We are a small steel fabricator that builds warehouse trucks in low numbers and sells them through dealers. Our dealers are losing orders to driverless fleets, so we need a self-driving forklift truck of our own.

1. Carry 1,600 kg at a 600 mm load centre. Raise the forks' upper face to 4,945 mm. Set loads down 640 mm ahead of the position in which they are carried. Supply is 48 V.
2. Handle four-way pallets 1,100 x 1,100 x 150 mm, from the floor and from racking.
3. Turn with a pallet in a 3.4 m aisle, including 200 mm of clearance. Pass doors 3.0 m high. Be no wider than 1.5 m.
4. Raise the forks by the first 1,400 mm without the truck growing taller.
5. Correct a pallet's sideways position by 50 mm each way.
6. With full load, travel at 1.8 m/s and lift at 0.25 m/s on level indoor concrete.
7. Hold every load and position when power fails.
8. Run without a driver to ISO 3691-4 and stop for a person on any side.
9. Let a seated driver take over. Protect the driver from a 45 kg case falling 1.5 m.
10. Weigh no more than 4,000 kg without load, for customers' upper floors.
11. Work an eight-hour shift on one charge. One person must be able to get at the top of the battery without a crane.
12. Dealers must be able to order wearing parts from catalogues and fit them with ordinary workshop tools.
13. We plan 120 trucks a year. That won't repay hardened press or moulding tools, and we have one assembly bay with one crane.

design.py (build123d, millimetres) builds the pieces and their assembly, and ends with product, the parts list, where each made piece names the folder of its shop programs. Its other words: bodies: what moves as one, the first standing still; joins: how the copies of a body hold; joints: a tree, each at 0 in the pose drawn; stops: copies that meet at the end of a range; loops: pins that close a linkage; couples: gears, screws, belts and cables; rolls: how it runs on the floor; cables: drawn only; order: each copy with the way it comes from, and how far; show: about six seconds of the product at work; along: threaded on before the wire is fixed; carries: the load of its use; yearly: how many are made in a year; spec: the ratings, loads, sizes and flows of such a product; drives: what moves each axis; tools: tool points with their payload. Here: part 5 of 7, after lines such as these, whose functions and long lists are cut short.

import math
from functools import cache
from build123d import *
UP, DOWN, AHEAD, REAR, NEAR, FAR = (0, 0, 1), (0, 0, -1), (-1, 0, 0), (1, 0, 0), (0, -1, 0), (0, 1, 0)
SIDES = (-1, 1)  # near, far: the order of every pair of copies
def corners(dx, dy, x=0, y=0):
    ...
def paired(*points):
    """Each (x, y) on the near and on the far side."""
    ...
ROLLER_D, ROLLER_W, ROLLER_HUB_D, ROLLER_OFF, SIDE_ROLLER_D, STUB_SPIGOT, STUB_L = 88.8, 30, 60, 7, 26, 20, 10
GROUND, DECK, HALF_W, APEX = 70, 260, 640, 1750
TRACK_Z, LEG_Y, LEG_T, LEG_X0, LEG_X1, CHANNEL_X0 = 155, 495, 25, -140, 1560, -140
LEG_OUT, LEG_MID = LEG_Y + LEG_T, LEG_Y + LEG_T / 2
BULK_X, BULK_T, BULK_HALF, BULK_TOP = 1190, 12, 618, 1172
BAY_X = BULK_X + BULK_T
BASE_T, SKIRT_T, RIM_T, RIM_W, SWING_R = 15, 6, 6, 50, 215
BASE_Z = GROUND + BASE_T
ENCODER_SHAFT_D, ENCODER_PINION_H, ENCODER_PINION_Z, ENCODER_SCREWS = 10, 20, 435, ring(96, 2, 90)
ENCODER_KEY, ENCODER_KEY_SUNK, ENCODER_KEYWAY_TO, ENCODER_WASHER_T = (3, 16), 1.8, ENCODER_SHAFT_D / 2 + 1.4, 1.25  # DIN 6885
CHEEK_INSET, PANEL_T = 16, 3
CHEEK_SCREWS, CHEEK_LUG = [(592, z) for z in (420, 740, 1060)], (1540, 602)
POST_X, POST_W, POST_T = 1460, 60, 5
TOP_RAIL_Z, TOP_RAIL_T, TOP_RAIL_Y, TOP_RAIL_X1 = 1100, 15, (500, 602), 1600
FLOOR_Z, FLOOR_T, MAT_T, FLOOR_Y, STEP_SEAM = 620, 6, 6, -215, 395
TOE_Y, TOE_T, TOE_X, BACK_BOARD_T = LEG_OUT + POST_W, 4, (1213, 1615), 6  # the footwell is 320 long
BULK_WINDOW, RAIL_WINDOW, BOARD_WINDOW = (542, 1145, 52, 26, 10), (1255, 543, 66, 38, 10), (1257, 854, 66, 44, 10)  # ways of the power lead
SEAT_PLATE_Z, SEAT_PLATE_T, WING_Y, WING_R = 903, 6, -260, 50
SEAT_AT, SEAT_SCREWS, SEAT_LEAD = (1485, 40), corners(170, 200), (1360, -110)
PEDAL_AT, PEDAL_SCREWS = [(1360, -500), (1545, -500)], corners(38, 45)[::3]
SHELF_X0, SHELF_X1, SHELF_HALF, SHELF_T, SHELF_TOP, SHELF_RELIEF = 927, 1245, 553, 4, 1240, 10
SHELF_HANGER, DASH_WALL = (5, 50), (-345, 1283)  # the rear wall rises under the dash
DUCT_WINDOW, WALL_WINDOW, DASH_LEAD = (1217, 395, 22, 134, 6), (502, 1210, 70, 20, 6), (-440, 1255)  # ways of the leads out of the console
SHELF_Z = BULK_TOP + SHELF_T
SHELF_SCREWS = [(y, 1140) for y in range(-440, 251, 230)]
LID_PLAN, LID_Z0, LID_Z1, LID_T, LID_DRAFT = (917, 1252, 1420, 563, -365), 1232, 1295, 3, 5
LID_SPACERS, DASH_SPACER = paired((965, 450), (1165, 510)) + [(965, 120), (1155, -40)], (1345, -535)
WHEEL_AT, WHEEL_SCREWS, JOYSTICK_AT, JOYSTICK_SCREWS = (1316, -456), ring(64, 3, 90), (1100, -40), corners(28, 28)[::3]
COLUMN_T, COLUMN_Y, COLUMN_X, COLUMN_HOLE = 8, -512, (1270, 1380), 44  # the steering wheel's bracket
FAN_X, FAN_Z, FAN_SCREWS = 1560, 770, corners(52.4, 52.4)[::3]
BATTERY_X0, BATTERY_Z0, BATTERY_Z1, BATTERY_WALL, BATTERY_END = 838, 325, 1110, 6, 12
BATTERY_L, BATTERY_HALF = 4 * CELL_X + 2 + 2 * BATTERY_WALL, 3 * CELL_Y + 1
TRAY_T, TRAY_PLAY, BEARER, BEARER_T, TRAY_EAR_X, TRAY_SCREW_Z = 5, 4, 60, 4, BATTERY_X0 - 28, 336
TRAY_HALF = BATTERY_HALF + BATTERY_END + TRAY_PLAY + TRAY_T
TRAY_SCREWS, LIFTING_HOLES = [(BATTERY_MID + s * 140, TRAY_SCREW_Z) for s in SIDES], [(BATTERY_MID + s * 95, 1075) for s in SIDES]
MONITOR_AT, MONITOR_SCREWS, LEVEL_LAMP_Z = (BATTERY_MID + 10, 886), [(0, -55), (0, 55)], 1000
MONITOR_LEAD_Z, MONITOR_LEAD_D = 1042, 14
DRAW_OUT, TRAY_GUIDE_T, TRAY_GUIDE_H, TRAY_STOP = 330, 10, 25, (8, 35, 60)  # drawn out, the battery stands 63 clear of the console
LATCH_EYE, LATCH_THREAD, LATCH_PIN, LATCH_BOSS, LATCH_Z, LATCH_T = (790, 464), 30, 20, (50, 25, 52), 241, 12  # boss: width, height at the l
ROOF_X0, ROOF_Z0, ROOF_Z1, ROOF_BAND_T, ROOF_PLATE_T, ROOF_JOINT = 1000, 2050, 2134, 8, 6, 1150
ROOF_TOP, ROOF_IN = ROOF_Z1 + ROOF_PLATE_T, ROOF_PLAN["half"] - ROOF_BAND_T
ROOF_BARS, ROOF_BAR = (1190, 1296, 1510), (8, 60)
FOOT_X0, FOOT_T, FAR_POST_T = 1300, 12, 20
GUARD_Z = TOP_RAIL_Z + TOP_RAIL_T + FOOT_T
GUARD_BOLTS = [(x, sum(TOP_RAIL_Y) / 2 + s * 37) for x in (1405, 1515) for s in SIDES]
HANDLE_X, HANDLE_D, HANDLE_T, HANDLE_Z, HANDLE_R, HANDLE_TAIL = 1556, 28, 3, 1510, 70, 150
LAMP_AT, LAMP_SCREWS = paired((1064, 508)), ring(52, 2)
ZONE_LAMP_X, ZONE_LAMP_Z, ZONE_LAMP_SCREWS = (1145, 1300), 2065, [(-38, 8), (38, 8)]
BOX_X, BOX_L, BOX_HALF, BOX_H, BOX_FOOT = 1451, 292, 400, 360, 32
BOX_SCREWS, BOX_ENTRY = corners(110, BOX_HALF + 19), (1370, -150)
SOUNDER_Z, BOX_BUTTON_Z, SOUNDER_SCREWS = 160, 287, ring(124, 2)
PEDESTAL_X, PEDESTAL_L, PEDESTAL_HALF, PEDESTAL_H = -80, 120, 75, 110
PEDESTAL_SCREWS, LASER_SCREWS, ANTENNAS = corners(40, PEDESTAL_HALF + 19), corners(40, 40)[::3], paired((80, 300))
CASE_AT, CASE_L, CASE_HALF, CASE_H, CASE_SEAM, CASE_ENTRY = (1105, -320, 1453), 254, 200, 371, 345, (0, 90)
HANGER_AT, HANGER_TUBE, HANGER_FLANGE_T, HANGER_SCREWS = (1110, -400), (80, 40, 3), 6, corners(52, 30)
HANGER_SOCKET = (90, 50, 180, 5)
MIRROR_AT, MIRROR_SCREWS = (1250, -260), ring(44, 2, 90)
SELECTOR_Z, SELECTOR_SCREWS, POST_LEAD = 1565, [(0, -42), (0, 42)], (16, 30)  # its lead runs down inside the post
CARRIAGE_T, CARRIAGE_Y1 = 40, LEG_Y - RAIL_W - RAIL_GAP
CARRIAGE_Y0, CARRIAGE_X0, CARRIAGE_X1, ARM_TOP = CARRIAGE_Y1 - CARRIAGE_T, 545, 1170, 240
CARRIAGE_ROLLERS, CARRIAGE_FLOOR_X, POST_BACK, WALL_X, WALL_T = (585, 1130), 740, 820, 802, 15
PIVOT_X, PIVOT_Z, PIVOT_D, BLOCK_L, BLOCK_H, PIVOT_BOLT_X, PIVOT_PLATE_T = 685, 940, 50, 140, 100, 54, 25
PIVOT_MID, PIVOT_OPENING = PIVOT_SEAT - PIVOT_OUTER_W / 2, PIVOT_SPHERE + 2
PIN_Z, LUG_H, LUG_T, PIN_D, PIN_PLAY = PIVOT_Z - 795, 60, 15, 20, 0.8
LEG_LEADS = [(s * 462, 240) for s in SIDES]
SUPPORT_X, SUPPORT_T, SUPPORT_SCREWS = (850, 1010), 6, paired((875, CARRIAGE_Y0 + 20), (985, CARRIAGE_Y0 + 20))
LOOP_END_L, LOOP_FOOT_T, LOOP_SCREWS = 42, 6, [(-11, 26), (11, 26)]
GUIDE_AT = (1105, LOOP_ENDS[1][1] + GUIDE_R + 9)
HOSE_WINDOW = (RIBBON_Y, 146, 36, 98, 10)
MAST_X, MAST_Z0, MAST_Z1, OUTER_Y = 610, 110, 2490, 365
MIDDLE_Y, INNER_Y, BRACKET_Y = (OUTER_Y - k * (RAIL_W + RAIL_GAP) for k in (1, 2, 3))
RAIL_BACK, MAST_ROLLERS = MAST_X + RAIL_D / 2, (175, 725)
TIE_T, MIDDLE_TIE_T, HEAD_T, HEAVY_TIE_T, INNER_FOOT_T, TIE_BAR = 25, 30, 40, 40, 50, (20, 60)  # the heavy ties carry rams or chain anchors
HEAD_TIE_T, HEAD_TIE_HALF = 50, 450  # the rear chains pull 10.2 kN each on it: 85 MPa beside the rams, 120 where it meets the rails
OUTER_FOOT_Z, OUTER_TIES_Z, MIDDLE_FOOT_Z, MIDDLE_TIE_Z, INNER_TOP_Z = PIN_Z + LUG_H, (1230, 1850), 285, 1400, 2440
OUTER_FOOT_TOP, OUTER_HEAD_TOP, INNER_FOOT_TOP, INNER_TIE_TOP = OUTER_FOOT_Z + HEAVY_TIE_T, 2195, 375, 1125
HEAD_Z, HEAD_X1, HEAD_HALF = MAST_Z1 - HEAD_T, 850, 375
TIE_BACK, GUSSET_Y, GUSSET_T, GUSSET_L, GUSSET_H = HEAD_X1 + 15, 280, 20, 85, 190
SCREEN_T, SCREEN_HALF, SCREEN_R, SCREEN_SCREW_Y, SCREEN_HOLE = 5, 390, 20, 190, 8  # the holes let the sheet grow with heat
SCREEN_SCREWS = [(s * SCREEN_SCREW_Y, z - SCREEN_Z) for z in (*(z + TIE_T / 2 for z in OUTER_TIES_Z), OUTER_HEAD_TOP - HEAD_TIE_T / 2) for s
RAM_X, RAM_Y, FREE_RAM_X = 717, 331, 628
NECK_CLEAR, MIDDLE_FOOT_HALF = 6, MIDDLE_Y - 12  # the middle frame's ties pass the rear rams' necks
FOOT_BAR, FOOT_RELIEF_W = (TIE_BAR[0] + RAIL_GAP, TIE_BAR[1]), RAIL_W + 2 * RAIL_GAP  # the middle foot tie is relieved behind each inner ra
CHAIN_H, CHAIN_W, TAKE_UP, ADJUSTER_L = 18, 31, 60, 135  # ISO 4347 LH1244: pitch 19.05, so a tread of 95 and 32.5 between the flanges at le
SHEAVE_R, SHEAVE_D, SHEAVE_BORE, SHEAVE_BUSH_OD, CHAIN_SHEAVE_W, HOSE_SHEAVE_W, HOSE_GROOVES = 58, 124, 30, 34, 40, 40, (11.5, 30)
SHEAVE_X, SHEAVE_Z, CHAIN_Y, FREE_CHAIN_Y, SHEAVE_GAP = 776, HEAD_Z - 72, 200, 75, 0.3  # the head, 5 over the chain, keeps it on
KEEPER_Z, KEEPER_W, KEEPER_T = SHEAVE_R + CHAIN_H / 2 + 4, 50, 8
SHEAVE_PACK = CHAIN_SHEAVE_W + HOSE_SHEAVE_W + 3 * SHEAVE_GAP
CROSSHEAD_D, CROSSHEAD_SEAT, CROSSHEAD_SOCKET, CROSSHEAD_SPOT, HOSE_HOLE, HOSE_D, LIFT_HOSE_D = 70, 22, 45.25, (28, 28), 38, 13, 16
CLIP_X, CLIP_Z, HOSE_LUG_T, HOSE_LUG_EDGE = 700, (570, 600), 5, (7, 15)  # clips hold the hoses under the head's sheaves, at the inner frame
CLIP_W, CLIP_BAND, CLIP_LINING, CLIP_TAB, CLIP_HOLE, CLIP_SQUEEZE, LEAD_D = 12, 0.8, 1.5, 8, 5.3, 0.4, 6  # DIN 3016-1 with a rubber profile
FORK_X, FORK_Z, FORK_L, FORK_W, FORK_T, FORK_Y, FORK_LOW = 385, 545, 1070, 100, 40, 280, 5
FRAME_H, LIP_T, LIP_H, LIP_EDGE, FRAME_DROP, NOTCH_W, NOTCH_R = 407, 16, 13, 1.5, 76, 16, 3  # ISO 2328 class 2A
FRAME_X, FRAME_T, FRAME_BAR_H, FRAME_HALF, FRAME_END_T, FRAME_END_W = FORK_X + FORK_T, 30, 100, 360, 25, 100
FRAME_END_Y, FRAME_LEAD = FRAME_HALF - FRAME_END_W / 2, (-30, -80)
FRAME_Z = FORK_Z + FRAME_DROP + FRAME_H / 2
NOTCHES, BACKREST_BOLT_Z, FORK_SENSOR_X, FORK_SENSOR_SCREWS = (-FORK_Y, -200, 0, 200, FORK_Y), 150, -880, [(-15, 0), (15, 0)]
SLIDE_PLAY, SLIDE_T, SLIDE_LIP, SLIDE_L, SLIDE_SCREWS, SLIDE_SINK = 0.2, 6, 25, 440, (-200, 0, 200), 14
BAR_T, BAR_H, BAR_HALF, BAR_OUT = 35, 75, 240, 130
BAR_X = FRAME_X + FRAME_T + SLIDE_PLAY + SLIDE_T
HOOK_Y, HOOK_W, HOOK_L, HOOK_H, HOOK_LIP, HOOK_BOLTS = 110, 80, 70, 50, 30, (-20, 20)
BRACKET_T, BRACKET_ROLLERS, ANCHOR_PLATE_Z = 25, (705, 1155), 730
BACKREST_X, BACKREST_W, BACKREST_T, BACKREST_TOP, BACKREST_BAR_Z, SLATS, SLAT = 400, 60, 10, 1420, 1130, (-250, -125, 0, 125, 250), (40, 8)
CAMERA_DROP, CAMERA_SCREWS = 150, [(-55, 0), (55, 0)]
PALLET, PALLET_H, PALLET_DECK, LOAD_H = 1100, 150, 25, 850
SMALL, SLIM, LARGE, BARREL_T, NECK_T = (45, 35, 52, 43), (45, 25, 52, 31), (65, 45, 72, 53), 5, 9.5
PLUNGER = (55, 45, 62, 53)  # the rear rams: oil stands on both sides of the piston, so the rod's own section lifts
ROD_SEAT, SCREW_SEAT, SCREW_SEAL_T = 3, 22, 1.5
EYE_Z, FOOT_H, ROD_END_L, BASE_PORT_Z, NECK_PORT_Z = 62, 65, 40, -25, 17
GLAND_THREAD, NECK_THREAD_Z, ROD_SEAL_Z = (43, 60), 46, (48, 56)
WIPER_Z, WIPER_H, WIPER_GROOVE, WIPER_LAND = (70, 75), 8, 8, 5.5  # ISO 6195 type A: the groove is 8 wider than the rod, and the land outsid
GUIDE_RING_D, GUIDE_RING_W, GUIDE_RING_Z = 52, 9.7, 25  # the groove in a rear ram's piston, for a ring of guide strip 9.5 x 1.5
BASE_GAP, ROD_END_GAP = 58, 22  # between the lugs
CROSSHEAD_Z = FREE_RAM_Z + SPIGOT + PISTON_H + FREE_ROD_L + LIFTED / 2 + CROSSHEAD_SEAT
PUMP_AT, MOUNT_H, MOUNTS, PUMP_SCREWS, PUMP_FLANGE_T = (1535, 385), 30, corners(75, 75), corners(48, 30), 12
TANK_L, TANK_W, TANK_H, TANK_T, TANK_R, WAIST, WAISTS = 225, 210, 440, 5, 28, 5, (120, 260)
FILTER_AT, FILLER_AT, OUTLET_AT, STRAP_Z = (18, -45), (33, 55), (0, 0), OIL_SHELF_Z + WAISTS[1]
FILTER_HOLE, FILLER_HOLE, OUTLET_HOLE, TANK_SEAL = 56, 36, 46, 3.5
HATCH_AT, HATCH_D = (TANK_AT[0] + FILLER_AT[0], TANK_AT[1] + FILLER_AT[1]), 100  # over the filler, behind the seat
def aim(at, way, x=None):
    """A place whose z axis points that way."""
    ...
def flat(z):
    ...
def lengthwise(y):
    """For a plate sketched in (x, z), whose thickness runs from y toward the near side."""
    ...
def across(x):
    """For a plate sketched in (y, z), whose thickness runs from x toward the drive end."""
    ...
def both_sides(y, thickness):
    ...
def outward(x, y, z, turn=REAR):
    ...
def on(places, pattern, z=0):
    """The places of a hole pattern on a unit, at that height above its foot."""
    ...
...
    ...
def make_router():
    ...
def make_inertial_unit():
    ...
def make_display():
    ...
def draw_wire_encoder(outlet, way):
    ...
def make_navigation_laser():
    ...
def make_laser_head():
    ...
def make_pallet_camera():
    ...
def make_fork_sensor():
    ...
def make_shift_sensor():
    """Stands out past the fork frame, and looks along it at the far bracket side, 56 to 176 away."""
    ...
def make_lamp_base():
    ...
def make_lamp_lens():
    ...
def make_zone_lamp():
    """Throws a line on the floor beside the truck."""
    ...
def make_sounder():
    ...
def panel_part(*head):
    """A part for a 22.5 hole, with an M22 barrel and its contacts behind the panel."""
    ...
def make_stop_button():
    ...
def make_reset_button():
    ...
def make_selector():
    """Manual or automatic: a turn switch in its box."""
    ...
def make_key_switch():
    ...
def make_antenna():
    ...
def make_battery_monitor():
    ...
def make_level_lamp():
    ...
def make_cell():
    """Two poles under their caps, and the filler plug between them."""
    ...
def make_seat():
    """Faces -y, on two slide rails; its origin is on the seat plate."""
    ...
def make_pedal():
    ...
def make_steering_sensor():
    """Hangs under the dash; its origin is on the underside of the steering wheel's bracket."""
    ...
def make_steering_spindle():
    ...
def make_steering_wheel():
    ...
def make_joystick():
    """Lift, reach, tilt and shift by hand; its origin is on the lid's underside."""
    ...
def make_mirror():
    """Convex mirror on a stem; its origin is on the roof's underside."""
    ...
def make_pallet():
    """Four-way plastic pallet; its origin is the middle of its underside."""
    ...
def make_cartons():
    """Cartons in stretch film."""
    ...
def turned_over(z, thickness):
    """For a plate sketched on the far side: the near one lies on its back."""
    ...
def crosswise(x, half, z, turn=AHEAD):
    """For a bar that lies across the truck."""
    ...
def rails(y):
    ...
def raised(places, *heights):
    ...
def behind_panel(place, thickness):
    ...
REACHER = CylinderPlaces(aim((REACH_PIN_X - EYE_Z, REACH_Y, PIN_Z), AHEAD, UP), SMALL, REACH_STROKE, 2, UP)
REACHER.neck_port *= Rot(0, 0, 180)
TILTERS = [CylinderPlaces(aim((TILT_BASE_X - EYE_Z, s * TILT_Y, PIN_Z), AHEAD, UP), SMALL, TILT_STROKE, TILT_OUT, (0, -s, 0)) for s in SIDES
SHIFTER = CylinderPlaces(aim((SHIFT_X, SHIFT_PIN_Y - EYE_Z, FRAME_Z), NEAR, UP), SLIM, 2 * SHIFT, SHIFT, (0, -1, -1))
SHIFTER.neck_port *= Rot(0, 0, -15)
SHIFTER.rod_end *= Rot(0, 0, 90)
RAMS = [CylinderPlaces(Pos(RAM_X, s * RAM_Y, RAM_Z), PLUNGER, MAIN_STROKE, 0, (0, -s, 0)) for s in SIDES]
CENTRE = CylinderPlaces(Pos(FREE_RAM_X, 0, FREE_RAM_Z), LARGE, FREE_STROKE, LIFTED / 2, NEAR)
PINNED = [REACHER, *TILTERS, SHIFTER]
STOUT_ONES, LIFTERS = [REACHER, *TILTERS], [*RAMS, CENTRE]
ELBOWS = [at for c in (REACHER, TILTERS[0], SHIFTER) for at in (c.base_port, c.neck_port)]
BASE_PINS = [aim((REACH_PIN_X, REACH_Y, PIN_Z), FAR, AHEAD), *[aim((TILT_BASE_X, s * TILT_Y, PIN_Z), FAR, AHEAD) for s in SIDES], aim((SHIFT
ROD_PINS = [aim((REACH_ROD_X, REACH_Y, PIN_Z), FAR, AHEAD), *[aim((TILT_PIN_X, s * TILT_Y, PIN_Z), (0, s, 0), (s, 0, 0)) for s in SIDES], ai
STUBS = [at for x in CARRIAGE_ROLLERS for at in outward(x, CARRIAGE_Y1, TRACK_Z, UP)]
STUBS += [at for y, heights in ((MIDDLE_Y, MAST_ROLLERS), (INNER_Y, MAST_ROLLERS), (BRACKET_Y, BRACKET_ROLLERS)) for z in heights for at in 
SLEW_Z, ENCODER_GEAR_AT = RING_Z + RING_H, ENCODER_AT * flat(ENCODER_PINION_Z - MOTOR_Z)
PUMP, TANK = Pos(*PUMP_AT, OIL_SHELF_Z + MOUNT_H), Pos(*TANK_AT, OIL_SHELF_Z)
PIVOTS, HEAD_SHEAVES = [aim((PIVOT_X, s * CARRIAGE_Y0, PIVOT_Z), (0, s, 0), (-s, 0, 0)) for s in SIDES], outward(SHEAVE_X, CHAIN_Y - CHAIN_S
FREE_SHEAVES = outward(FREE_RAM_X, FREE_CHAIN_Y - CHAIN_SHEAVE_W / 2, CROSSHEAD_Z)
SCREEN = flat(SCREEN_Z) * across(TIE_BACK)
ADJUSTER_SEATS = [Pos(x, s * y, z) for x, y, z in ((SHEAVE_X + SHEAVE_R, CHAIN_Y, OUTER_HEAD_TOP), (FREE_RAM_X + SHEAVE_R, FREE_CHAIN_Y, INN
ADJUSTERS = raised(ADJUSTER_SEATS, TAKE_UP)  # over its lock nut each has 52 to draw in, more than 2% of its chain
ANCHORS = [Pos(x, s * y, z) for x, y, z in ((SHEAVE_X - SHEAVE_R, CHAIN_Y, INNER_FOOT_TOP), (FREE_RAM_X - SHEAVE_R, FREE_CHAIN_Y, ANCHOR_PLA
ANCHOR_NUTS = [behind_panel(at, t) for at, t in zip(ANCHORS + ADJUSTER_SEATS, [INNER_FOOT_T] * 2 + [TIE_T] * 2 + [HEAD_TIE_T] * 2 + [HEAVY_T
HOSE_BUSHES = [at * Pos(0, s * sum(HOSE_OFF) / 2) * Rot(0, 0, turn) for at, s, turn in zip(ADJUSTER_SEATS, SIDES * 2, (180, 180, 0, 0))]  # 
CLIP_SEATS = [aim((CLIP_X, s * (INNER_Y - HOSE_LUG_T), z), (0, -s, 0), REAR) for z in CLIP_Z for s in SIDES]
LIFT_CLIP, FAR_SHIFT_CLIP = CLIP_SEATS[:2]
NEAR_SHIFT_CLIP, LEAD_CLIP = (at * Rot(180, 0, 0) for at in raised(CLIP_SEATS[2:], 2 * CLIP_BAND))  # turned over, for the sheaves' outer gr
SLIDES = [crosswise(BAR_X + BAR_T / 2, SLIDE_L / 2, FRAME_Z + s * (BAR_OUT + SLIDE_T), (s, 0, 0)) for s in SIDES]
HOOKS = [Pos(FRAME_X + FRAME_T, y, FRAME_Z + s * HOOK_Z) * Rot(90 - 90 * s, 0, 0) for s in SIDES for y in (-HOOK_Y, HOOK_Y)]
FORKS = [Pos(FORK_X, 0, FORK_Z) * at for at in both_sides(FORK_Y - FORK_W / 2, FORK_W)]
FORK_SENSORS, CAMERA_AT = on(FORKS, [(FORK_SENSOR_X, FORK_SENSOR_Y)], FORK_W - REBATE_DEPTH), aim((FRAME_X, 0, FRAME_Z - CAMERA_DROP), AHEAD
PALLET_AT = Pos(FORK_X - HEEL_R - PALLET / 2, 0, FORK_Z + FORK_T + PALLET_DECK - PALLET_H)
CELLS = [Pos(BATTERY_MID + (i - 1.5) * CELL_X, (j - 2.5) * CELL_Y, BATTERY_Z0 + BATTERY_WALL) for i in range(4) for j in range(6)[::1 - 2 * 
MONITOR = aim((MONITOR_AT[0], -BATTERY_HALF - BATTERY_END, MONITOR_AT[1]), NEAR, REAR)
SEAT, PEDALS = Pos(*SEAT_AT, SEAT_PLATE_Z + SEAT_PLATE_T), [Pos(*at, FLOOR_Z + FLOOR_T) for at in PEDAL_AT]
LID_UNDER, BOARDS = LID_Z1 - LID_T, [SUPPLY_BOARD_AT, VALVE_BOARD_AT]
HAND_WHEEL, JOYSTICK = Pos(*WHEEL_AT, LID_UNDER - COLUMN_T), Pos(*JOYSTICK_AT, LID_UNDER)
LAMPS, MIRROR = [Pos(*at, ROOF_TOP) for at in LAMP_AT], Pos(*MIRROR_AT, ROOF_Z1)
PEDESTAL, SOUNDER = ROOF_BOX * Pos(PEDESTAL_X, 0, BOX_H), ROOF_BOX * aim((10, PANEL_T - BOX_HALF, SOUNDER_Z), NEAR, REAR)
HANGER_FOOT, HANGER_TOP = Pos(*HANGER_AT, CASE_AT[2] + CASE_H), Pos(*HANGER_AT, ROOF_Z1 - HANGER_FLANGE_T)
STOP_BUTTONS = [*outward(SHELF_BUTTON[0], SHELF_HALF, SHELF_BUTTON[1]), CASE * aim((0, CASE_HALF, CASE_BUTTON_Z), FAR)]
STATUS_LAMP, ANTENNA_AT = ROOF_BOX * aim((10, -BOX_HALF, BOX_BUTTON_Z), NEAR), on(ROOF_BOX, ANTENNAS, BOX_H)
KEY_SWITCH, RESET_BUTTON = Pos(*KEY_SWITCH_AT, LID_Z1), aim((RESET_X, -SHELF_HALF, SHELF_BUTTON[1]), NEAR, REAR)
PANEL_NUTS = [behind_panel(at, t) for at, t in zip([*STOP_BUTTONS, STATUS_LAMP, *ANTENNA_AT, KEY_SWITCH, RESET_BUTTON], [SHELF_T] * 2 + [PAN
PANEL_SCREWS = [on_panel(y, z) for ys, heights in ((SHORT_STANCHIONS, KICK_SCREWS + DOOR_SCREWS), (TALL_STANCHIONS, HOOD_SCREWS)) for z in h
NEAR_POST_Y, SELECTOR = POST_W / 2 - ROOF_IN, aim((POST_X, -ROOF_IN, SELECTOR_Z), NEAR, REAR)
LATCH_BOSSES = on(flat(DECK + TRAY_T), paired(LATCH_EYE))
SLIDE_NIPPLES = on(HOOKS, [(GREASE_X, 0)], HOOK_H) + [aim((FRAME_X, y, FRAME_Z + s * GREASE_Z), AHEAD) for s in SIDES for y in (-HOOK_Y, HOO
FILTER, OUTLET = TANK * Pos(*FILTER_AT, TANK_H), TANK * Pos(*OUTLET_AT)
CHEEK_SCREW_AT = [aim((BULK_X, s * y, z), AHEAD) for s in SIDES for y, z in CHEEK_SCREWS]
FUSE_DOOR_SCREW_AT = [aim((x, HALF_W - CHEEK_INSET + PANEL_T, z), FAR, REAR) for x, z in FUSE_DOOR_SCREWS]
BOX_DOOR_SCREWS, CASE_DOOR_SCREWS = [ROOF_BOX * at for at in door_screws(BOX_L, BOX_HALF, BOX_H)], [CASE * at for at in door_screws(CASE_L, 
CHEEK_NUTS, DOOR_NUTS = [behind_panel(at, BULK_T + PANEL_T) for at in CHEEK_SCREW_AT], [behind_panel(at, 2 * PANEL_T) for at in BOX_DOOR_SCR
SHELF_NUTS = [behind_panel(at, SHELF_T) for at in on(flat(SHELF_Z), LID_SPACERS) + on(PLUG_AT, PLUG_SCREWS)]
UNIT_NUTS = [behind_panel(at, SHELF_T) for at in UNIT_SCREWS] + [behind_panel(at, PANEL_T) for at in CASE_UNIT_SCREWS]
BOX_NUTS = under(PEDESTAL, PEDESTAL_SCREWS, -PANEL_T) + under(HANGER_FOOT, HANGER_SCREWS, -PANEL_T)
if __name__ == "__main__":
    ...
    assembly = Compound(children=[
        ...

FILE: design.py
        ENCODER_GEAR_AT * flat(-ENCODER_WASHER_T) * sleeve(4.3, 20, ENCODER_WASHER_T, 0.1),  # Encoder washer-1
        behind_panel(ENCODER_GEAR_AT, ENCODER_WASHER_T) * cap_screw(4, 10),  # Encoder pinion screw-1
        *[at * cap_screw(8, 20) for at in on(ENCODER_AT, ENCODER_SCREWS, 6)],  # Encoder screw

        TANK * make_oil_tank(),  # Oil tank-1
        FILTER * tank_seal(FILTER_HOLE),  # Filter seal-1
        OUTLET * Rot(180, 0, 0) * tank_seal(OUTLET_HOLE),  # Outlet seal-1
        FILTER * flat(2) * make_return_filter(),  # Return filter-1
        TANK * Pos(*FILLER_AT, TANK_H) * make_filler_cap(),  # Filler cap-1
        OUTLET * flat(-2) * make_suction_strainer(),  # Suction strainer-1
        Location() * make_tank_strap(),  # Tank strap-1
        *[on_bulkhead(*at) * flat(2) * button_screw(6, 12) for at in STRAP_SCREWS],  # Strap screw
        *[at * make_rubber_mount() for at in on(PUMP, MOUNTS, -MOUNT_H)],  # Rubber mount
        PUMP * make_pump_motor(),  # Pump motor-1
        *[at * cap_screw(8, 20) for at in on(PUMP, MOUNTS, PUMP_FLANGE_T)],  # Pump motor screw
        PUMP * make_gear_pump(),  # Gear pump-1
        *[at * cap_screw(8, 25) for at in under(PUMP, PUMP_SCREWS, -12)],  # Pump screw
        VALVE_AT * make_valve_block(),  # Valve block-1
        *[at * cap_screw(8, 20) for at in on(VALVE_AT, VALVE_SCREWS, 10)],  # Valve screw
        LOWERING_AT * make_lowering_valve(),  # Lowering valve-1
        *[at * cap_screw(8, 75) for at in on(LOWERING_AT, LOWERING_SCREWS, 60)],  # Lowering valve screw
        *[at * make_inverter() for at in INVERTER_AT],  # Inverter
        *[at * button_screw(6, 20) for at in on(INVERTER_AT, INVERTER_SCREWS, 10)],  # Inverter screw
        *[at * draw_wire_encoder((0, 33, 40), FAR) for at in WIRE_AT[::2]],  # Draw-wire encoder
        WIRE_AT[1] * draw_wire_encoder((0, 5, 72), UP),  # Lift encoder-1
        *[at * button_screw(6, 16) for at in on(WIRE_AT, WIRE_SCREWS, 4)],  # Draw-wire screw
        TILT_SENSOR_AT * make_inertial_unit(),  # Tilt sensor-1
        *[at * button_screw(5, 12) for at in on(TILT_SENSOR_AT, IMU_SCREWS, 4)],  # Tilt sensor screw

        REACHER.base * make_reach_barrel(),  # Reach barrel-1
        *[c.base * make_tilt_barrel() for c in TILTERS],  # Tilt barrel
        SHIFTER.base * make_shift_barrel(),  # Shift barrel-1
        *[c.base * make_ram_barrel() for c in RAMS],  # Ram barrel
        CENTRE.base * make_centre_barrel(),  # Centre barrel-1
        REACHER.rod * make_reach_rod(),  # Reach rod-1
        *[c.rod * make_tilt_rod() for c in TILTERS],  # Tilt rod
        SHIFTER.rod * make_shift_rod(),  # Shift rod-1
        *[c.rod * make_ram_rod() for c in RAMS],  # Ram rod
        CENTRE.rod * make_centre_rod(),  # Centre rod-1
        *[c.base * make_cylinder_base() for c in PINNED],  # Cylinder base
        *[c.base * make_ram_foot() for c in RAMS],  # Ram foot
        CENTRE.base * make_centre_foot(),  # Centre foot-1
        *[c.neck * make_cylinder_neck() for c in PINNED],  # Cylinder neck
        *[c.neck * make_ram_neck() for c in RAMS],  # Ram neck
        CENTRE.neck * make_centre_neck(),  # Centre neck-1
        *[c.neck * make_gland() for c in STOUT_ONES],  # Gland
        SHIFTER.neck * make_shift_gland(),  # Shift gland-1
        *[c.neck * make_ram_gland() for c in RAMS],  # Ram gland
        CENTRE.neck * make_centre_gland(),  # Centre gland-1
        *[c.piston * make_piston() for c in STOUT_ONES],  # Piston
        SHIFTER.piston * make_shift_piston(),  # Shift piston-1
        *[c.piston * make_ram_piston() for c in RAMS],  # Ram piston
        CENTRE.piston * make_centre_piston(),  # Centre piston-1
        *[c.piston * flat(SCREW_SEAT) * sleeve(16.1, 24, SCREW_SEAL_T, 0.1) for c in [*PINNED, CENTRE]],  # Bonded seal
        *[c.piston * flat(SCREW_SEAT + SCREW_SEAL_T * (c not in RAMS)) * cap_screw(16, 50) for c in PINNED + LIFTERS],  # Piston screw
        *[c.piston * piston_seal(SMALL[0]) for c in PINNED],  # Piston seal
        *[c.piston * flat(GUIDE_RING_Z) * make_guide_ring() for c in RAMS],  # Guide ring
        CENTRE.piston * piston_seal(LARGE[0]),  # Centre piston seal-1
        *[c.neck * flat(33) * o_ring(42, 3) for c in PINNED],  # Gland O-ring
        *[c.neck * flat(33) * o_ring(52, 3) for c in RAMS],  # Ram O-ring
        CENTRE.neck * flat(33) * o_ring(62, 3),  # Centre O-ring-1
        *[c.neck * flat(ROD_SEAL_Z[0]) * rod_seal(SMALL) for c in STOUT_ONES],  # Rod seal
        SHIFTER.neck * flat(ROD_SEAL_Z[0]) * rod_seal(SLIM),  # Shift rod seal-1
        *[c.neck * flat(ROD_SEAL_Z[0]) * rod_seal(PLUNGER) for c in RAMS],  # Ram rod seal
        CENTRE.neck * flat(ROD_SEAL_Z[0]) * rod_seal(LARGE),  # Centre rod seal-1
        *[c.neck * flat(WIPER_Z[0]) * wiper(SMALL) for c in STOUT_ONES],  # Wiper
        SHIFTER.neck * flat(WIPER_Z[0]) * wiper(SLIM),  # Shift wiper-1
        *[c.neck * flat(WIPER_Z[0]) * wiper(PLUNGER) for c in RAMS],  # Ram wiper
        CENTRE.neck * flat(WIPER_Z[0]) * wiper(LARGE),  # Centre wiper-1
        *[at * port_fitting(REAR) for at in ELBOWS],  # Port elbow
        *[c.base_port * port_fitting(REAR) for c in LIFTERS],  # Burst valve
        *[at * port_fitting(REAR, FAR) for at in (TILTERS[1].base_port, TILTERS[1].neck_port)],  # Port tee
        *[c.neck_port * make_bleed_valve() for c in RAMS],  # Bleed valve
        CENTRE.neck_port * make_breather(),  # Breather-1
        *[c.rod_end * make_rod_end() for c in PINNED],  # Rod end
        *[at * make_base_pin() for at in raised(BASE_PINS, -BASE_GAP / 2 - LUG_T)],  # Base pin
        *[at * make_rod_pin() for at in raised(ROD_PINS, -ROD_END_GAP / 2 - LUG_T)],  # Rod pin
        *[at * circlip(19, 2.6, 4, 1.2) for at in raised(BASE_PINS, BASE_GAP / 2 + LUG_T + PIN_PLAY + 0.05)],  # Base pin clip
        *[at * circlip(19, 2.6, 4, 1.2) for at in raised(ROD_PINS, ROD_END_GAP / 2 + LUG_T + PIN_PLAY + 0.05)],  # Rod pin clip
        *[behind_panel(c.base, FOOT_H + HEAVY_TIE_T) * hex_bolt(12, 60) for c in RAMS],  # Ram foot bolt
        behind_panel(CENTRE.base, FOOT_H + INNER_FOOT_T) * hex_bolt(12, 70),  # Centre foot bolt-1
        *[at * hex_bolt(16, 70) for at in on(flat(MAST_Z1), paired((RAM_X, RAM_Y)))],  # Ram head bolt

        *[at * make_carriage_side() for at in both_sides(CARRIAGE_Y0, CARRIAGE_T)],  # Carriage side
        flat(GROUND) * make_carriage_floor(),  # Carriage floor-1
        across(WALL_X) * make_carriage_wall(),  # Carriage wall-1
        Pos(*GUIDE_AT, BASE_Z) * make_hose_guide(),  # Hose guide-1
        flat(BASE_Z) * make_chain_glide(),  # Chain glide-1
        *[at * make_chain_bracket() for at in LOOP_BRACKETS],  # Chain bracket
        *[at * button_screw(5, 10) for at in on(LOOP_BRACKETS, LOOP_SCREWS, LOOP_FOOT_T)],  # Chain bracket screw
        flat(ARM_TOP) * make_support_plate(),  # Support plate-1
        *[at * button_screw(8, 20) for at in on(flat(ARM_TOP + SUPPORT_T), SUPPORT_SCREWS)],  # Support screw
        *[at * make_latch_plate() for at in turned_over(LATCH_Z, LATCH_T)],  # Latch plate
        *[at * make_roller_hub() for at in STUBS],  # Roller hub
        *[at * make_roller_tyre() for at in raised(STUBS, ROLLER_OFF)],  # Roller tyre
        *[at * make_pivot_block() for at in PIVOTS],  # Pivot block
        *[at * make_pivot_outer_ring() for at in raised(PIVOTS, PIVOT_MID)],  # Pivot outer ring
        *[at * make_pivot_inner_ring() for at in raised(PIVOTS, PIVOT_MID)],  # Pivot inner ring
        *[at * make_grease_nipple() for at in [block_at * aim((0, BLOCK_H / 2, PIVOT_MID), FAR) for block_at in PIVOTS] + SLIDE_NIPPLES],  # Grease nipple
        *[at * hex_bolt(16, 130) for at in on(flat(PIVOT_Z + BLOCK_H / 2), corners(PIVOT_BOLT_X, CARRIAGE_Y0 + CARRIAGE_T / 2, PIVOT_X))],  # Pivot bolt

        *[at * make_outer_rail() for at in rails(OUTER_Y)],  # Outer rail
        *[at * make_moving_rail() for at in rails(MIDDLE_Y) + rails(INNER_Y)],  # Moving rail
        *[at * make_pivot_plate() for at in both_sides(OUTER_Y, PIVOT_PLATE_T)],  # Pivot plate
        *[at * make_trunnion() for at in outward(PIVOT_X, OUTER_Y, PIVOT_Z)],  # Trunnion
        flat(OUTER_FOOT_Z) * make_outer_foot_tie(),  # Outer foot tie-1
        *[flat(z) * make_outer_tie() for z in OUTER_TIES_Z],  # Outer tie
        flat(OUTER_HEAD_TOP - HEAD_TIE_T) * make_outer_head_tie(),  # Outer head tie-1
        SCREEN * make_mast_screen(),  # Mast screen-1
        *[at * sleeve(6.4, 18, 1.6, 0.1) for at in on(SCREEN, SCREEN_SCREWS, SCREEN_T)],  # Screen washer
        *[at * button_screw(6, 20) for at in on(SCREEN, SCREEN_SCREWS, SCREEN_T + 1.6)],  # Screen screw
        crosswise(RAIL_BACK + FOOT_BAR[0] / 2, MIDDLE_FOOT_HALF, MIDDLE_FOOT_Z) * make_middle_foot_tie(),  # Middle foot tie-1
        flat(MIDDLE_TIE_Z) * make_middle_tie(),  # Middle tie-1
        flat(HEAD_Z) * make_mast_head(),  # Mast head-1
        *[Pos(RAIL_BACK, 0, HEAD_Z) * at * make_head_gusset() for at in both_sides(GUSSET_Y, GUSSET_T)],  # Head gusset
        *[at * make_head_cheek() for at in both_sides(HEAD_HALF, 10)],  # Head cheek

        *[Pos(SHEAVE_X, 0, SHEAVE_Z) * at * make_sheave_bracket() for y in (-SHEAVE_GAP - LUG_T, SHEAVE_PACK - SHEAVE_GAP) for at in both_sides(CHAIN_Y - CHAIN_SHEAVE_W / 2 + y, LUG_T)],  # Sheave bracket
        flat(INNER_FOOT_TOP - INNER_FOOT_T) * make_inner_foot_tie(),  # Inner foot tie-1
        *[at * make_hose_lug() for at in both_sides(INNER_Y - HOSE_LUG_T, HOSE_LUG_T)],  # Hose lug
        LIFT_CLIP * hose_clip(LIFT_HOSE_D),  # Lift hose clip-1
        *[at * hose_clip(HOSE_D) for at in (NEAR_SHIFT_CLIP, FAR_SHIFT_CLIP)],  # Shift hose clip
        LEAD_CLIP * hose_clip(LEAD_D),  # Lead clip-1
        *[at * button_screw(5, 10) for at in raised(CLIP_SEATS, 2 * CLIP_BAND)],  # Clip screw
        flat(INNER_TIE_TOP - HEAVY_TIE_T) * make_inner_tie(),  # Inner tie-1
        *[at * hose_bush(HEAD_TIE_T) for at in raised(HOSE_BUSHES[:2], -HEAD_TIE_T)],  # Head hose bush
        *[at * hose_bush(HEAVY_TIE_T) for at in raised(HOSE_BUSHES[2:], -HEAVY_TIE_T)],  # Hose bush
        crosswise(RAIL_BACK + TIE_BAR[0] / 2, INNER_Y - 4, INNER_TOP_Z) * make_inner_top_tie(),  # Inner top tie-1
        *[at * make_chain_sheave() for at in HEAD_SHEAVES + FREE_SHEAVES],  # Chain sheave
        *[at * make_sheave_bush() for at in HEAD_SHEAVES + FREE_SHEAVES],  # Sheave bush
        *[at * make_hose_sheave() for at in raised(HEAD_SHEAVES + FREE_SHEAVES, CHAIN_SHEAVE_W + SHEAVE_GAP)],  # Hose sheave
        *[at * make_sheave_pin() for at in raised(HEAD_SHEAVES, -SHEAVE_GAP - LUG_T)],  # Sheave pin
        *[at * circlip(28.6, 3.5, 5, 1.5) for at in raised(HEAD_SHEAVES, SHEAVE_PACK - SHEAVE_GAP + LUG_T + PIN_PLAY + 0.05) + raised(FREE_SHEAVES, SHEAVE_PACK - SHEAVE_GAP + 0.05)],  # Sheave clip
        aim((FREE_RAM_X, 0, CROSSHEAD_Z), FAR, UP) * make_crosshead(),  # Crosshead-1
        Pos(FREE_RAM_X, 0, CROSSHEAD_Z + CROSSHEAD_SPOT[1]) * make_keeper_spacer(),  # Keeper spacer-1
        Pos(FREE_RAM_X, 0, CROSSHEAD_Z + KEEPER_Z) * make_chain_keeper(),  # Chain keeper-1
        Pos(FREE_RAM_X, 0, CROSSHEAD_Z + KEEPER_Z + KEEPER_T) * cap_screw(16, 130),  # Crosshead screw-1
        *[at * chain_anchor(85) for at in ANCHORS],  # Chain anchor
        *[at * chain_anchor(ADJUSTER_L) for at in ADJUSTERS],  # Chain adjuster
        *[at * nut(16, 24, 14.8) for at in ANCHOR_NUTS],  # Anchor nut
        *[at * nut(16, 24, 8) for at in raised(ANCHOR_NUTS[:4], 14.8) + ADJUSTER_SEATS],  # Anchor lock nut

        lengthwise(BRACKET_T - BRACKET_Y) * make_near_bracket_side(),  # Near bracket side-1
        lengthwise(BRACKET_Y) * make_far_bracket_side(),  # Far bracket side-1
        *[crosswise(BAR_X + BAR_T / 2, BAR_HALF, FRAME_Z + s * (BAR_OUT - BAR_H / 2), (-s, 0, 0)) * make_bracket_bar() for s in SIDES],  # Bracket bar
        flat(ANCHOR_PLATE_Z) * make_anchor_plate(),  # Anchor plate-1
        *[at * make_slide_strip() for at in SLIDES],  # Slide strip
        *[at * aim((0, 0.28, SLIDE_L / 2 + y), NEAR) * countersunk_screw(6, 20) for at in SLIDES for y in SLIDE_SCREWS],  # Slide screw
        *[flat(FRAME_Z) * across(FRAME_X) * Rot(0, 0, turn) * make_frame_bar() for turn in (180, 0)],  # Frame bar
        *[Pos(FRAME_X + FRAME_END_T / 2, s * FRAME_END_Y, FRAME_Z - FRAME_H / 2 + FRAME_BAR_H) * make_frame_end() for s in SIDES],  # Frame end
        *[at * make_shift_hook() for at in HOOKS],  # Shift hook
        *[at * aim((-FRAME_T, y, HOOK_H / 2), AHEAD, UP) * hex_bolt(16, 60) for at in HOOKS for y in HOOK_BOLTS],  # Hook bolt
        *[at * make_fork() for at in FORKS],  # Fork
        *[at * aim((FORK_T + LIP_T / 2, FRAME_DROP + FRAME_H + 40, FORK_W / 2), FAR) * make_index_plunger() for at in FORKS],  # Fork latch
        *[at * make_fork_sensor() for at in FORK_SENSORS],  # Fork sensor
        *[at * button_screw(4, 20) for at in on(FORK_SENSORS, FORK_SENSOR_SCREWS, 10)],  # Fork sensor screw
        SHIFT_SENSOR_AT * make_shift_sensor(),  # Shift sensor-1
        *[at * cap_screw(4, 40) for at in on(SHIFT_SENSOR_AT, FORK_SENSOR_SCREWS, SHIFT_SENSOR_H)],  # Shift sensor screw
        CAMERA_AT * make_pallet_camera(),  # Pallet camera-1
        *[at * button_screw(5, 12) for at in on(CAMERA_AT, CAMERA_SCREWS, 4)],  # Camera screw
        Location() * make_backrest_hoop(),  # Backrest hoop-1
        crosswise(BACKREST_X + BACKREST_W / 2, FRAME_HALF, BACKREST_BAR_Z + BACKREST_T / 2) * make_backrest_bar(),  # Backrest bar-1
        *[Pos(BACKREST_X + 4, y, BACKREST_BAR_Z + BACKREST_T) * Rot(0, 0, 90) * make_backrest_slat() for y in SLATS],  # Backrest slat
        *[at * hex_bolt(12, 30) for s in SIDES for at in outward(FRAME_X + FRAME_T / 2, FRAME_HALF + BACKREST_T, FRAME_Z + s * BACKREST_BOLT_Z)],  # Backrest bolt
        PALLET_AT * make_pallet(),  # Pallet-1
        PALLET_AT * flat(PALLET_H) * make_cartons(),  # Cartons-1

        Location() * make_battery_tray(),  # Battery tray-1
        *[crosswise(x, BATTERY_HALF, BATTERY_Z0 - BEARER / 2) * make_battery_bearer() for x, _ in TRAY_SCREWS],  # Battery bearer
        *[at * make_tray_guide() for at in both_sides(LEG_Y - 1 - TRAY_GUIDE_T, TRAY_GUIDE_T)],  # Tray guide
        *[at * make_latch_boss() for at in LATCH_BOSSES],  # Latch boss
        *[at * make_tray_latch() for at in raised(LATCH_BOSSES, LATCH_BOSS[1])],  # Tray latch
        *[at * hex_bolt(12, 25) for at in on(flat(DECK + TRAY_T), paired((TRAY_EAR_X, LEG_MID)))],  # Tray bolt
        *[at * make_battery_end() for at in both_sides(BATTERY_HALF, BATTERY_END)],  # Battery end
        *[across(x) * make_battery_wall() for x in (BATTERY_X0, BATTERY_X0 + BATTERY_L - BATTERY_WALL)],  # Battery wall
        flat(BATTERY_Z0) * make_battery_floor(),  # Battery floor-1
        *[at * make_cell() for at in CELLS],  # Cell
        *[at * button_screw(8, 20) for x, z in TRAY_SCREWS for at in outward(x, TRAY_HALF, z)],  # Battery screw
        *[aim((x, s * (BATTERY_HALF + BATTERY_END), z), (0, s, 0), (-s, 0, 0)) * make_battery_shim() for x, z in TRAY_SCREWS for s in SIDES],  # Battery shim
        BATTERY_SWITCH_AT * make_battery_switch(),  # Battery switch-1
        BATTERY_SWITCH_AT * nut(30, 36, 5),  # Switch nut-1
        MONITOR * make_battery_monitor(),  # Battery monitor-1
        MONITOR * Pos(0, LEVEL_LAMP_Z - MONITOR_AT[1]) * make_level_lamp(),  # Level lamp-1
        MONITOR * Pos(0, MONITOR_LEAD_Z - MONITOR_AT[1], -BATTERY_END) * grommet(MONITOR_LEAD_D, BATTERY_END),  # Battery grommet-1
        *[at * button_screw(4, 20) for at in on(MONITOR, MONITOR_SCREWS, 10)],  # Monitor screw

        Location() * make_near_cheek(),  # Near cheek-1
        Location() * make_far_cheek(),  # Far cheek-1
        *[at * Pos(*CHEEK_LUG) * make_cheek_lug() for at in turned_over(DECK, 5)],  # Cheek lug
        *[at * nut(6, 10, 5) for at in CHEEK_NUTS],  # Cheek nut
        *[at * button_screw(6, 20) for at in CHEEK_SCREW_AT],  # Cheek screw
        *[at * hex_bolt(6, 12) for at in on(flat(DECK + 5), paired(CHEEK_LUG))],  # Cheek bolt
        lengthwise(HALF_W - CHEEK_INSET + PANEL_T) * make_fuse_door(),  # Fuse door-1
        *[behind_panel(at, 2 * PANEL_T) * nut(6, 10, 5) for at in FUSE_DOOR_SCREW_AT],  # Fuse door nut
        *[at * button_screw(6, 12) for at in FUSE_DOOR_SCREW_AT],  # Fuse door screw
        Location() * make_kick_panel(),  # Kick panel-1
        Location() * make_step_door(),  # Step door-1
        Location() * make_motor_hood(),  # Motor hood-1
        FAN_AT * make_fan(),  # Fan-1
        *[at * button_screw(4, 10) for at in under(FAN_AT, FAN_SCREWS, -PANEL_T)],  # Fan screw
        *[at * button_screw(6, 12) for at in PANEL_SCREWS],  # Panel screw
        *[on_bulkhead(*at) * flat(PANEL_T) * button_screw(6, 12) for at in WING_SCREWS],  # Wing screw
        flat(FLOOR_Z) * make_floor_plate(),  # Floor plate-1
        flat(FLOOR_Z + FLOOR_T) * make_floor_mat(),  # Floor mat-1
        *[at * button_screw(6, 16) for at in on(flat(FLOOR_Z + FLOOR_T), FLOOR_SCREWS)],  # Floor screw
        *[at * make_pedal() for at in PEDALS],  # Pedal
        *[at * button_screw(6, 12) for at in on(PEDALS, PEDAL_SCREWS, 5)],  # Pedal screw
        flat(SEAT_PLATE_Z) * make_seat_plate(),  # Seat plate-1
        Pos(*HATCH_AT, SEAT_PLATE_Z) * make_hatch_plug(),  # Hatch plug-1
        *[at * button_screw(6, 16) for at in on(flat(SEAT_PLATE_Z + SEAT_PLATE_T), SEAT_PLATE_SCREWS)],  # Seat plate screw
        SEAT * make_seat(),  # Seat-1
        *[at * hex_bolt(8, 20) for at in under(SEAT, SEAT_SCREWS, -SEAT_PLATE_T)],  # Seat bolt
        Location() * make_cable_duct(),  # Cable duct-1

        Location() * make_console_shelf(),  # Console shelf-1
        *[at * nut(6, 10, 5) for at in SHELF_NUTS],  # Shelf nut
        *[at * nut(5, 9, 4) for at in UNIT_NUTS],  # Unit nut
        across(BULK_X) * Pos(*BULK_WINDOW[:2]) * edge_trim(*BULK_WINDOW[2:], BULK_T),  # Power grommet-1
        Pos(*RAIL_WINDOW[:2], TOP_RAIL_Z) * edge_trim(*RAIL_WINDOW[2:], TOP_RAIL_T),  # Rail grommet-1
        lengthwise(LEG_OUT) * Pos(*BOARD_WINDOW[:2]) * edge_trim(*BOARD_WINDOW[2:], BACK_BOARD_T),  # Board grommet-1
        Pos(*DUCT_WINDOW[:2], BULK_TOP) * edge_trim(*DUCT_WINDOW[2:], SHELF_T),  # Duct grommet-1
        across(SHELF_X1 - SHELF_T) * Pos(*WALL_WINDOW[:2]) * edge_trim(*WALL_WINDOW[2:], SHELF_T),  # Wall grommet-1
        across(SHELF_X1 - SHELF_T) * Pos(*DASH_LEAD) * grommet(20, SHELF_T),  # Dash grommet-1
        across(BAY_X) * make_shelf_hanger(),  # Shelf hanger-1
        *[on_bulkhead(*at) * flat(SHELF_HANGER[0]) * button_screw(8, 16) for at in SHELF_SCREWS],  # Shelf screw
        PLUG_AT * make_battery_socket(),  # Battery socket-1
        PLUG_AT * make_battery_plug(),  # Battery plug-1
        *[at * button_screw(6, 16) for at in on(PLUG_AT, PLUG_SCREWS, 4)],  # Socket screw
        FUSE_AT * make_main_fuse(),  # Main fuse-1
        CHARGE_FUSE_AT * make_main_fuse(),  # Charge fuse-1
        MINUS_POST_AT * make_minus_post(),  # Minus post-1
        CONTACTOR_AT * make_contactor(),  # Contactor-1
        BRANCH_FUSES_AT * make_branch_fuses(),  # Branch fuses-1
        *[at * button_screw(6, 10) for at in raised(SWITCHGEAR_SCREWS, 4)],  # Switchgear screw
        *[at * button_screw(5, 10) for at in on(BRANCH_FUSES_AT, BRANCH_FUSE_SCREWS, 4)],  # Fuse holder screw
        CONVERTER_AT * make_converter(),  # Converter-1
        CONTROLLER_AT * make_steering_controller(),  # Steering controller-1
        IMU_AT * make_inertial_unit(),  # Inertial unit-1
        SAFETY_AT * make_safety_controller(),  # Safety controller-1
        *[at * button_screw(5, 12) for at in raised(UNIT_SCREWS, 4)],  # Unit screw
        *[at * spacer(3, 5.5, BOARD_SPACER, 6) for at in on(BOARDS, BOARD_SCREWS)],  # Board spacer
        SUPPLY_BOARD_AT * flat(BOARD_SPACER) * make_supply_board(),  # Supply board-1
        VALVE_BOARD_AT * flat(BOARD_SPACER) * make_valve_board(),  # Valve board-1
        *[at * cap_screw(3, 6) for at in on(BOARDS, BOARD_SCREWS, BOARD_SPACER + BOARD_T)],  # Board screw
        *[at * spacer(6, 13, LID_UNDER - SHELF_Z, 10) for at in on(flat(SHELF_Z), LID_SPACERS)],  # Lid spacer
        Pos(*DASH_SPACER, GUARD_Z) * spacer(6, 13, LID_UNDER - GUARD_Z, 10),  # Dash spacer-1
        Location() * make_console_lid(),  # Console lid-1
        *[at * sleeve(6.4, 12, 1.6, 0.1) for at in on(flat(LID_Z1), LID_SPACERS + [DASH_SPACER])],  # Lid washer
        *[at * button_screw(6, 16) for at in on(flat(LID_Z1 + 1.6), LID_SPACERS + [DASH_SPACER])],  # Lid screw
        HAND_WHEEL * make_steering_sensor(),  # Steering sensor-1
        HAND_WHEEL * make_steering_spindle(),  # Steering spindle-1
        HAND_WHEEL * make_steering_wheel(),  # Steering wheel-1
        HAND_WHEEL * flat(66) * cap_screw(6, 25),  # Hub screw-1
        KEY_SWITCH * make_key_switch(),  # Key switch-1
        JOYSTICK * make_joystick(),  # Joystick-1
        *[at * button_screw(5, 12) for at in on(JOYSTICK, JOYSTICK_SCREWS, LID_T)],  # Dash screw
        Location() * make_column_bracket(),  # Column bracket-1
        *[at * button_screw(5, 16) for at in on(HAND_WHEEL, WHEEL_SCREWS, COLUMN_T)],  # Column screw

        *[at * make_guard_foot() for at in turned_over(GUARD_Z - FOOT_T, FOOT_T)],  # Guard foot
        *[at * hex_bolt(12, 25) for at in on(flat(GUARD_Z), paired(*GUARD_BOLTS))],  # Guard bolt
        Pos(POST_X, NEAR_POST_Y, GUARD_Z) * Rot(0, 0, 180) * make_near_post(),  # Near post-1
        SELECTOR * make_selector(),  # Selector-1
        *[at * button_screw(5, 12) for at in on(SELECTOR, SELECTOR_SCREWS, 5)],  # Selector screw
        aim((POST_X - POST_W / 2, NEAR_POST_Y, GUARD_Z + POST_LEAD[1]), REAR) * grommet(POST_LEAD[0], POST_T),  # Post grommet-1
        lengthwise(ROOF_IN) * make_far_post(),  # Far post-1
        Pos(HANDLE_X, NEAR_POST_Y + (POST_W + HANDLE_D) / 2, ROOF_Z1) * make_grab_handle(),  # Grab handle-1
        flat(ROOF_Z0) * make_roof_hoop(),  # Roof hoop-1
        flat(ROOF_Z0) * make_roof_front(),  # Roof front-1
        *[crosswise(x, ROOF_IN, ROOF_Z1 - 30) * make_roof_bar() for x in ROOF_BARS],  # Roof bar
        flat(ROOF_Z1) * make_roof_plate(),  # Roof plate-1
        *[at * make_lamp_base() for at in LAMPS],  # Lamp base

        *[at * make_lamp_lens() for at in LAMPS],  # Lamp lens
        *[at * button_screw(5, 12) for at in on(LAMPS, LAMP_SCREWS, 6)],  # Lamp screw
        *[at * make_zone_lamp() for at in ZONE_LAMPS],  # Zone lamp
        *[at * button_screw(5, 12) for at in on(ZONE_LAMPS, ZONE_LAMP_SCREWS, 5)],  # Zone lamp screw
        MIRROR * make_mirror(),  # Mirror-1
        *[at * button_screw(5, 10) for at in under(MIRROR, MIRROR_SCREWS, -5)],  # Mirror screw
        ROUTER_AT * make_router(),  # Router-1
        *[at * button_screw(5, 10) for at in on(ROUTER_AT, ROUTER_SCREWS, 4)],  # Router screw
        ROOF_BOX * make_roof_box(),  # Roof box-1
        *[at * button_screw(6, 10) for at in on(ROOF_BOX, BOX_SCREWS, PANEL_T)],  # Roof box screw
        *[ROOF_BOX * Rot(0, 0, turn) * Pos(BOX_L / 2, 0, 0) * make_roof_box_door() for turn in (180, 0)],  # Roof box door
        *[at * button_screw(5, 10) for at in BOX_DOOR_SCREWS],  # Box door screw
        *[at * nut(5, 9, 4) for at in DOOR_NUTS],  # Door nut
        *[at * nut(6, 10, 5) for at in BOX_NUTS],  # Box nut
        SOUNDER * make_sounder(),  # Sounder-1
        *[at * button_screw(5, 10) for at in on(SOUNDER, SOUNDER_SCREWS, PANEL_T)],  # Sounder screw
        PEDESTAL * make_laser_pedestal(),  # Laser pedestal-1
        *[at * button_screw(6, 12) for at in on(PEDESTAL, PEDESTAL_SCREWS, PANEL_T)],  # Pedestal screw
        PEDESTAL * flat(PEDESTAL_H) * make_navigation_laser(),  # Navigation laser-1
        PEDESTAL * flat(PEDESTAL_H) * make_laser_head(),  # Laser head-1
        *[at * button_screw(5, 12) for at in under(PEDESTAL, LASER_SCREWS, PEDESTAL_H - PANEL_T)],  # Laser screw
        *[at * make_antenna() for at in ANTENNA_AT],  # Antenna
        RESET_BUTTON * make_reset_button(),  # Reset button-1
        STATUS_LAMP * panel_part((30, 0), (30, 6), (22, 13), (0, 15)),  # Status lamp-1
        *[at * make_stop_button() for at in STOP_BUTTONS],  # Stop button
        *[at * nut(22, 27, 5) for at in PANEL_NUTS],  # Panel nut
        *[at * make_hanger_flange() for at in (HANGER_FOOT, HANGER_TOP)],  # Hanger flange
        HANGER_FOOT * flat(HANGER_FLANGE_T) * make_hanger_tube(),  # Hanger tube-1
        HANGER_TOP * flat(-HANGER_SOCKET[2]) * make_hanger_socket(),  # Hanger socket-1
        *[at * button_screw(6, 12) for at in under(HANGER_TOP, HANGER_SCREWS)],  # Hanger screw
        *[at * button_screw(6, 16) for at in on(HANGER_FOOT, HANGER_SCREWS, HANGER_FLANGE_T)],  # Case screw
        CASE * make_computer_case(),  # Computer case-1
        CASE * Pos(*CASE_ENTRY, CASE_H - PANEL_T) * grommet(80, PANEL_T),  # Case grommet-1
        Pos(*BOX_ENTRY, ROOF_Z1) * grommet(50, ROOF_PLATE_T),  # Roof grommet-1
        Pos(*SEAT_LEAD, SEAT_PLATE_Z) * grommet(20, SEAT_PLATE_T),  # Seat grommet-1
        *[across(BULK_X) * Pos(*at) * grommet(20, BULK_T) for at in LEG_LEADS],  # Bulkhead grommet
        across(BULK_X) * Pos(*HOSE_WINDOW[:2]) * edge_trim(*HOSE_WINDOW[2:], BULK_T),  # Hose grommet-1
        on_arc(0, SKIRT_T, REAR_LEAD_Z) * grommet(20, SKIRT_T),  # Skirt grommet-1
        PEDESTAL * flat(-PANEL_T) * grommet(20, PANEL_T),  # Laser grommet-1
        CASE * make_case_floor(),  # Case floor-1
        *[CASE * Rot(0, 0, turn) * Pos(CASE_L / 2, 0, 0) * make_case_door() for turn in (180, 0)],  # Case door
        *[at * button_screw(5, 10) for at in CASE_DOOR_SCREWS],  # Case door screw
        COMPUTER_AT * make_computer(),  # Computer-1
        *[at * button_screw(5, 12) for at in raised(CASE_UNIT_SCREWS, 4)],  # Computer screw
        DISPLAY_AT * make_display(),  # Display-1
        *[at * button_screw(4, 10) for at in under(DISPLAY_AT, DISPLAY_SCREWS, -PANEL_T)],  # Display screw
    ])


# ---------------------------------------------------------------- bill of materials

S355, S235, SHEET, C45, IRON = "structural steel S355", "mild steel S235", "steel DC01", "steel C45", "cast iron"
GREY, ORANGE, DARK, BLACK, PALE, SLATE = "#98989f paint", "#e0621e paint", "#2b2c36 paint", "#1c1d21 paint", "#aeb4bb paint", "#4b485c paint"
ZINC, BRIGHT, CHROME, BLACK_PLASTIC, RUBBER = "zinc steel", "steel", "chrome", "#18191c plastic", "black rubber"

MADE = {  # (material, finish): {piece: copies}
    (S355, GREY): {"Base plate": 1, "Bulkhead": 1, "Leg plate": 2, "Leg channel": 2, "Leg toe": 2, "Stub axle": 2, "Rear skirt": 1, "Deck rim": 1, "Drive web": 2, "Drive ledge": 2, "Oil shelf": 1,
                   "Lower post": 2, "Top rail": 2, "Guard foot": 2, "Near post": 1, "Roof hoop": 1, "Roof front": 1, "Roof bar": 3, "Roof plate": 1, "Column bracket": 1, "Tray stop": 2},
    (S235, GREY): {"Side skirt": 2, "Toe board": 1, "Back board": 1, "Hose trough": 1, "Floor ledge": 1, "Seat ledge": 1, "Short stanchion": 2, "Tall stanchion": 2, "Near nose wall": 1, "Far nose wall": 1, "Nose top": 2,
                   "Wheel arch": 2, "Bumper deck": 1, "Bumper carrier": 1, "Battery tray": 1, "Battery bearer": 2, "Kick panel": 1, "Step door": 1, "Motor hood": 1, "Floor plate": 1,
                   "Seat plate": 1, "Console shelf": 1, "Shelf hanger": 1, "Cable duct": 1, "Grab handle": 1, "Tray guide": 2, "Latch boss": 2},
    (S235, ORANGE): {"Near cheek": 1, "Far cheek": 1, "Fuse door": 1, "Cheek lug": 2, "Battery end": 2, "Battery wall": 2, "Battery floor": 1},
    (S235, SLATE): {"Roof box": 1, "Roof box door": 2, "Laser pedestal": 1},
    (S235, PALE): {"Hanger flange": 2, "Hanger tube": 1, "Hanger socket": 1, "Computer case": 1, "Case floor": 1, "Case door": 2},
    (S235, BLACK): {"Backrest hoop": 1, "Backrest bar": 1, "Backrest slat": 5},
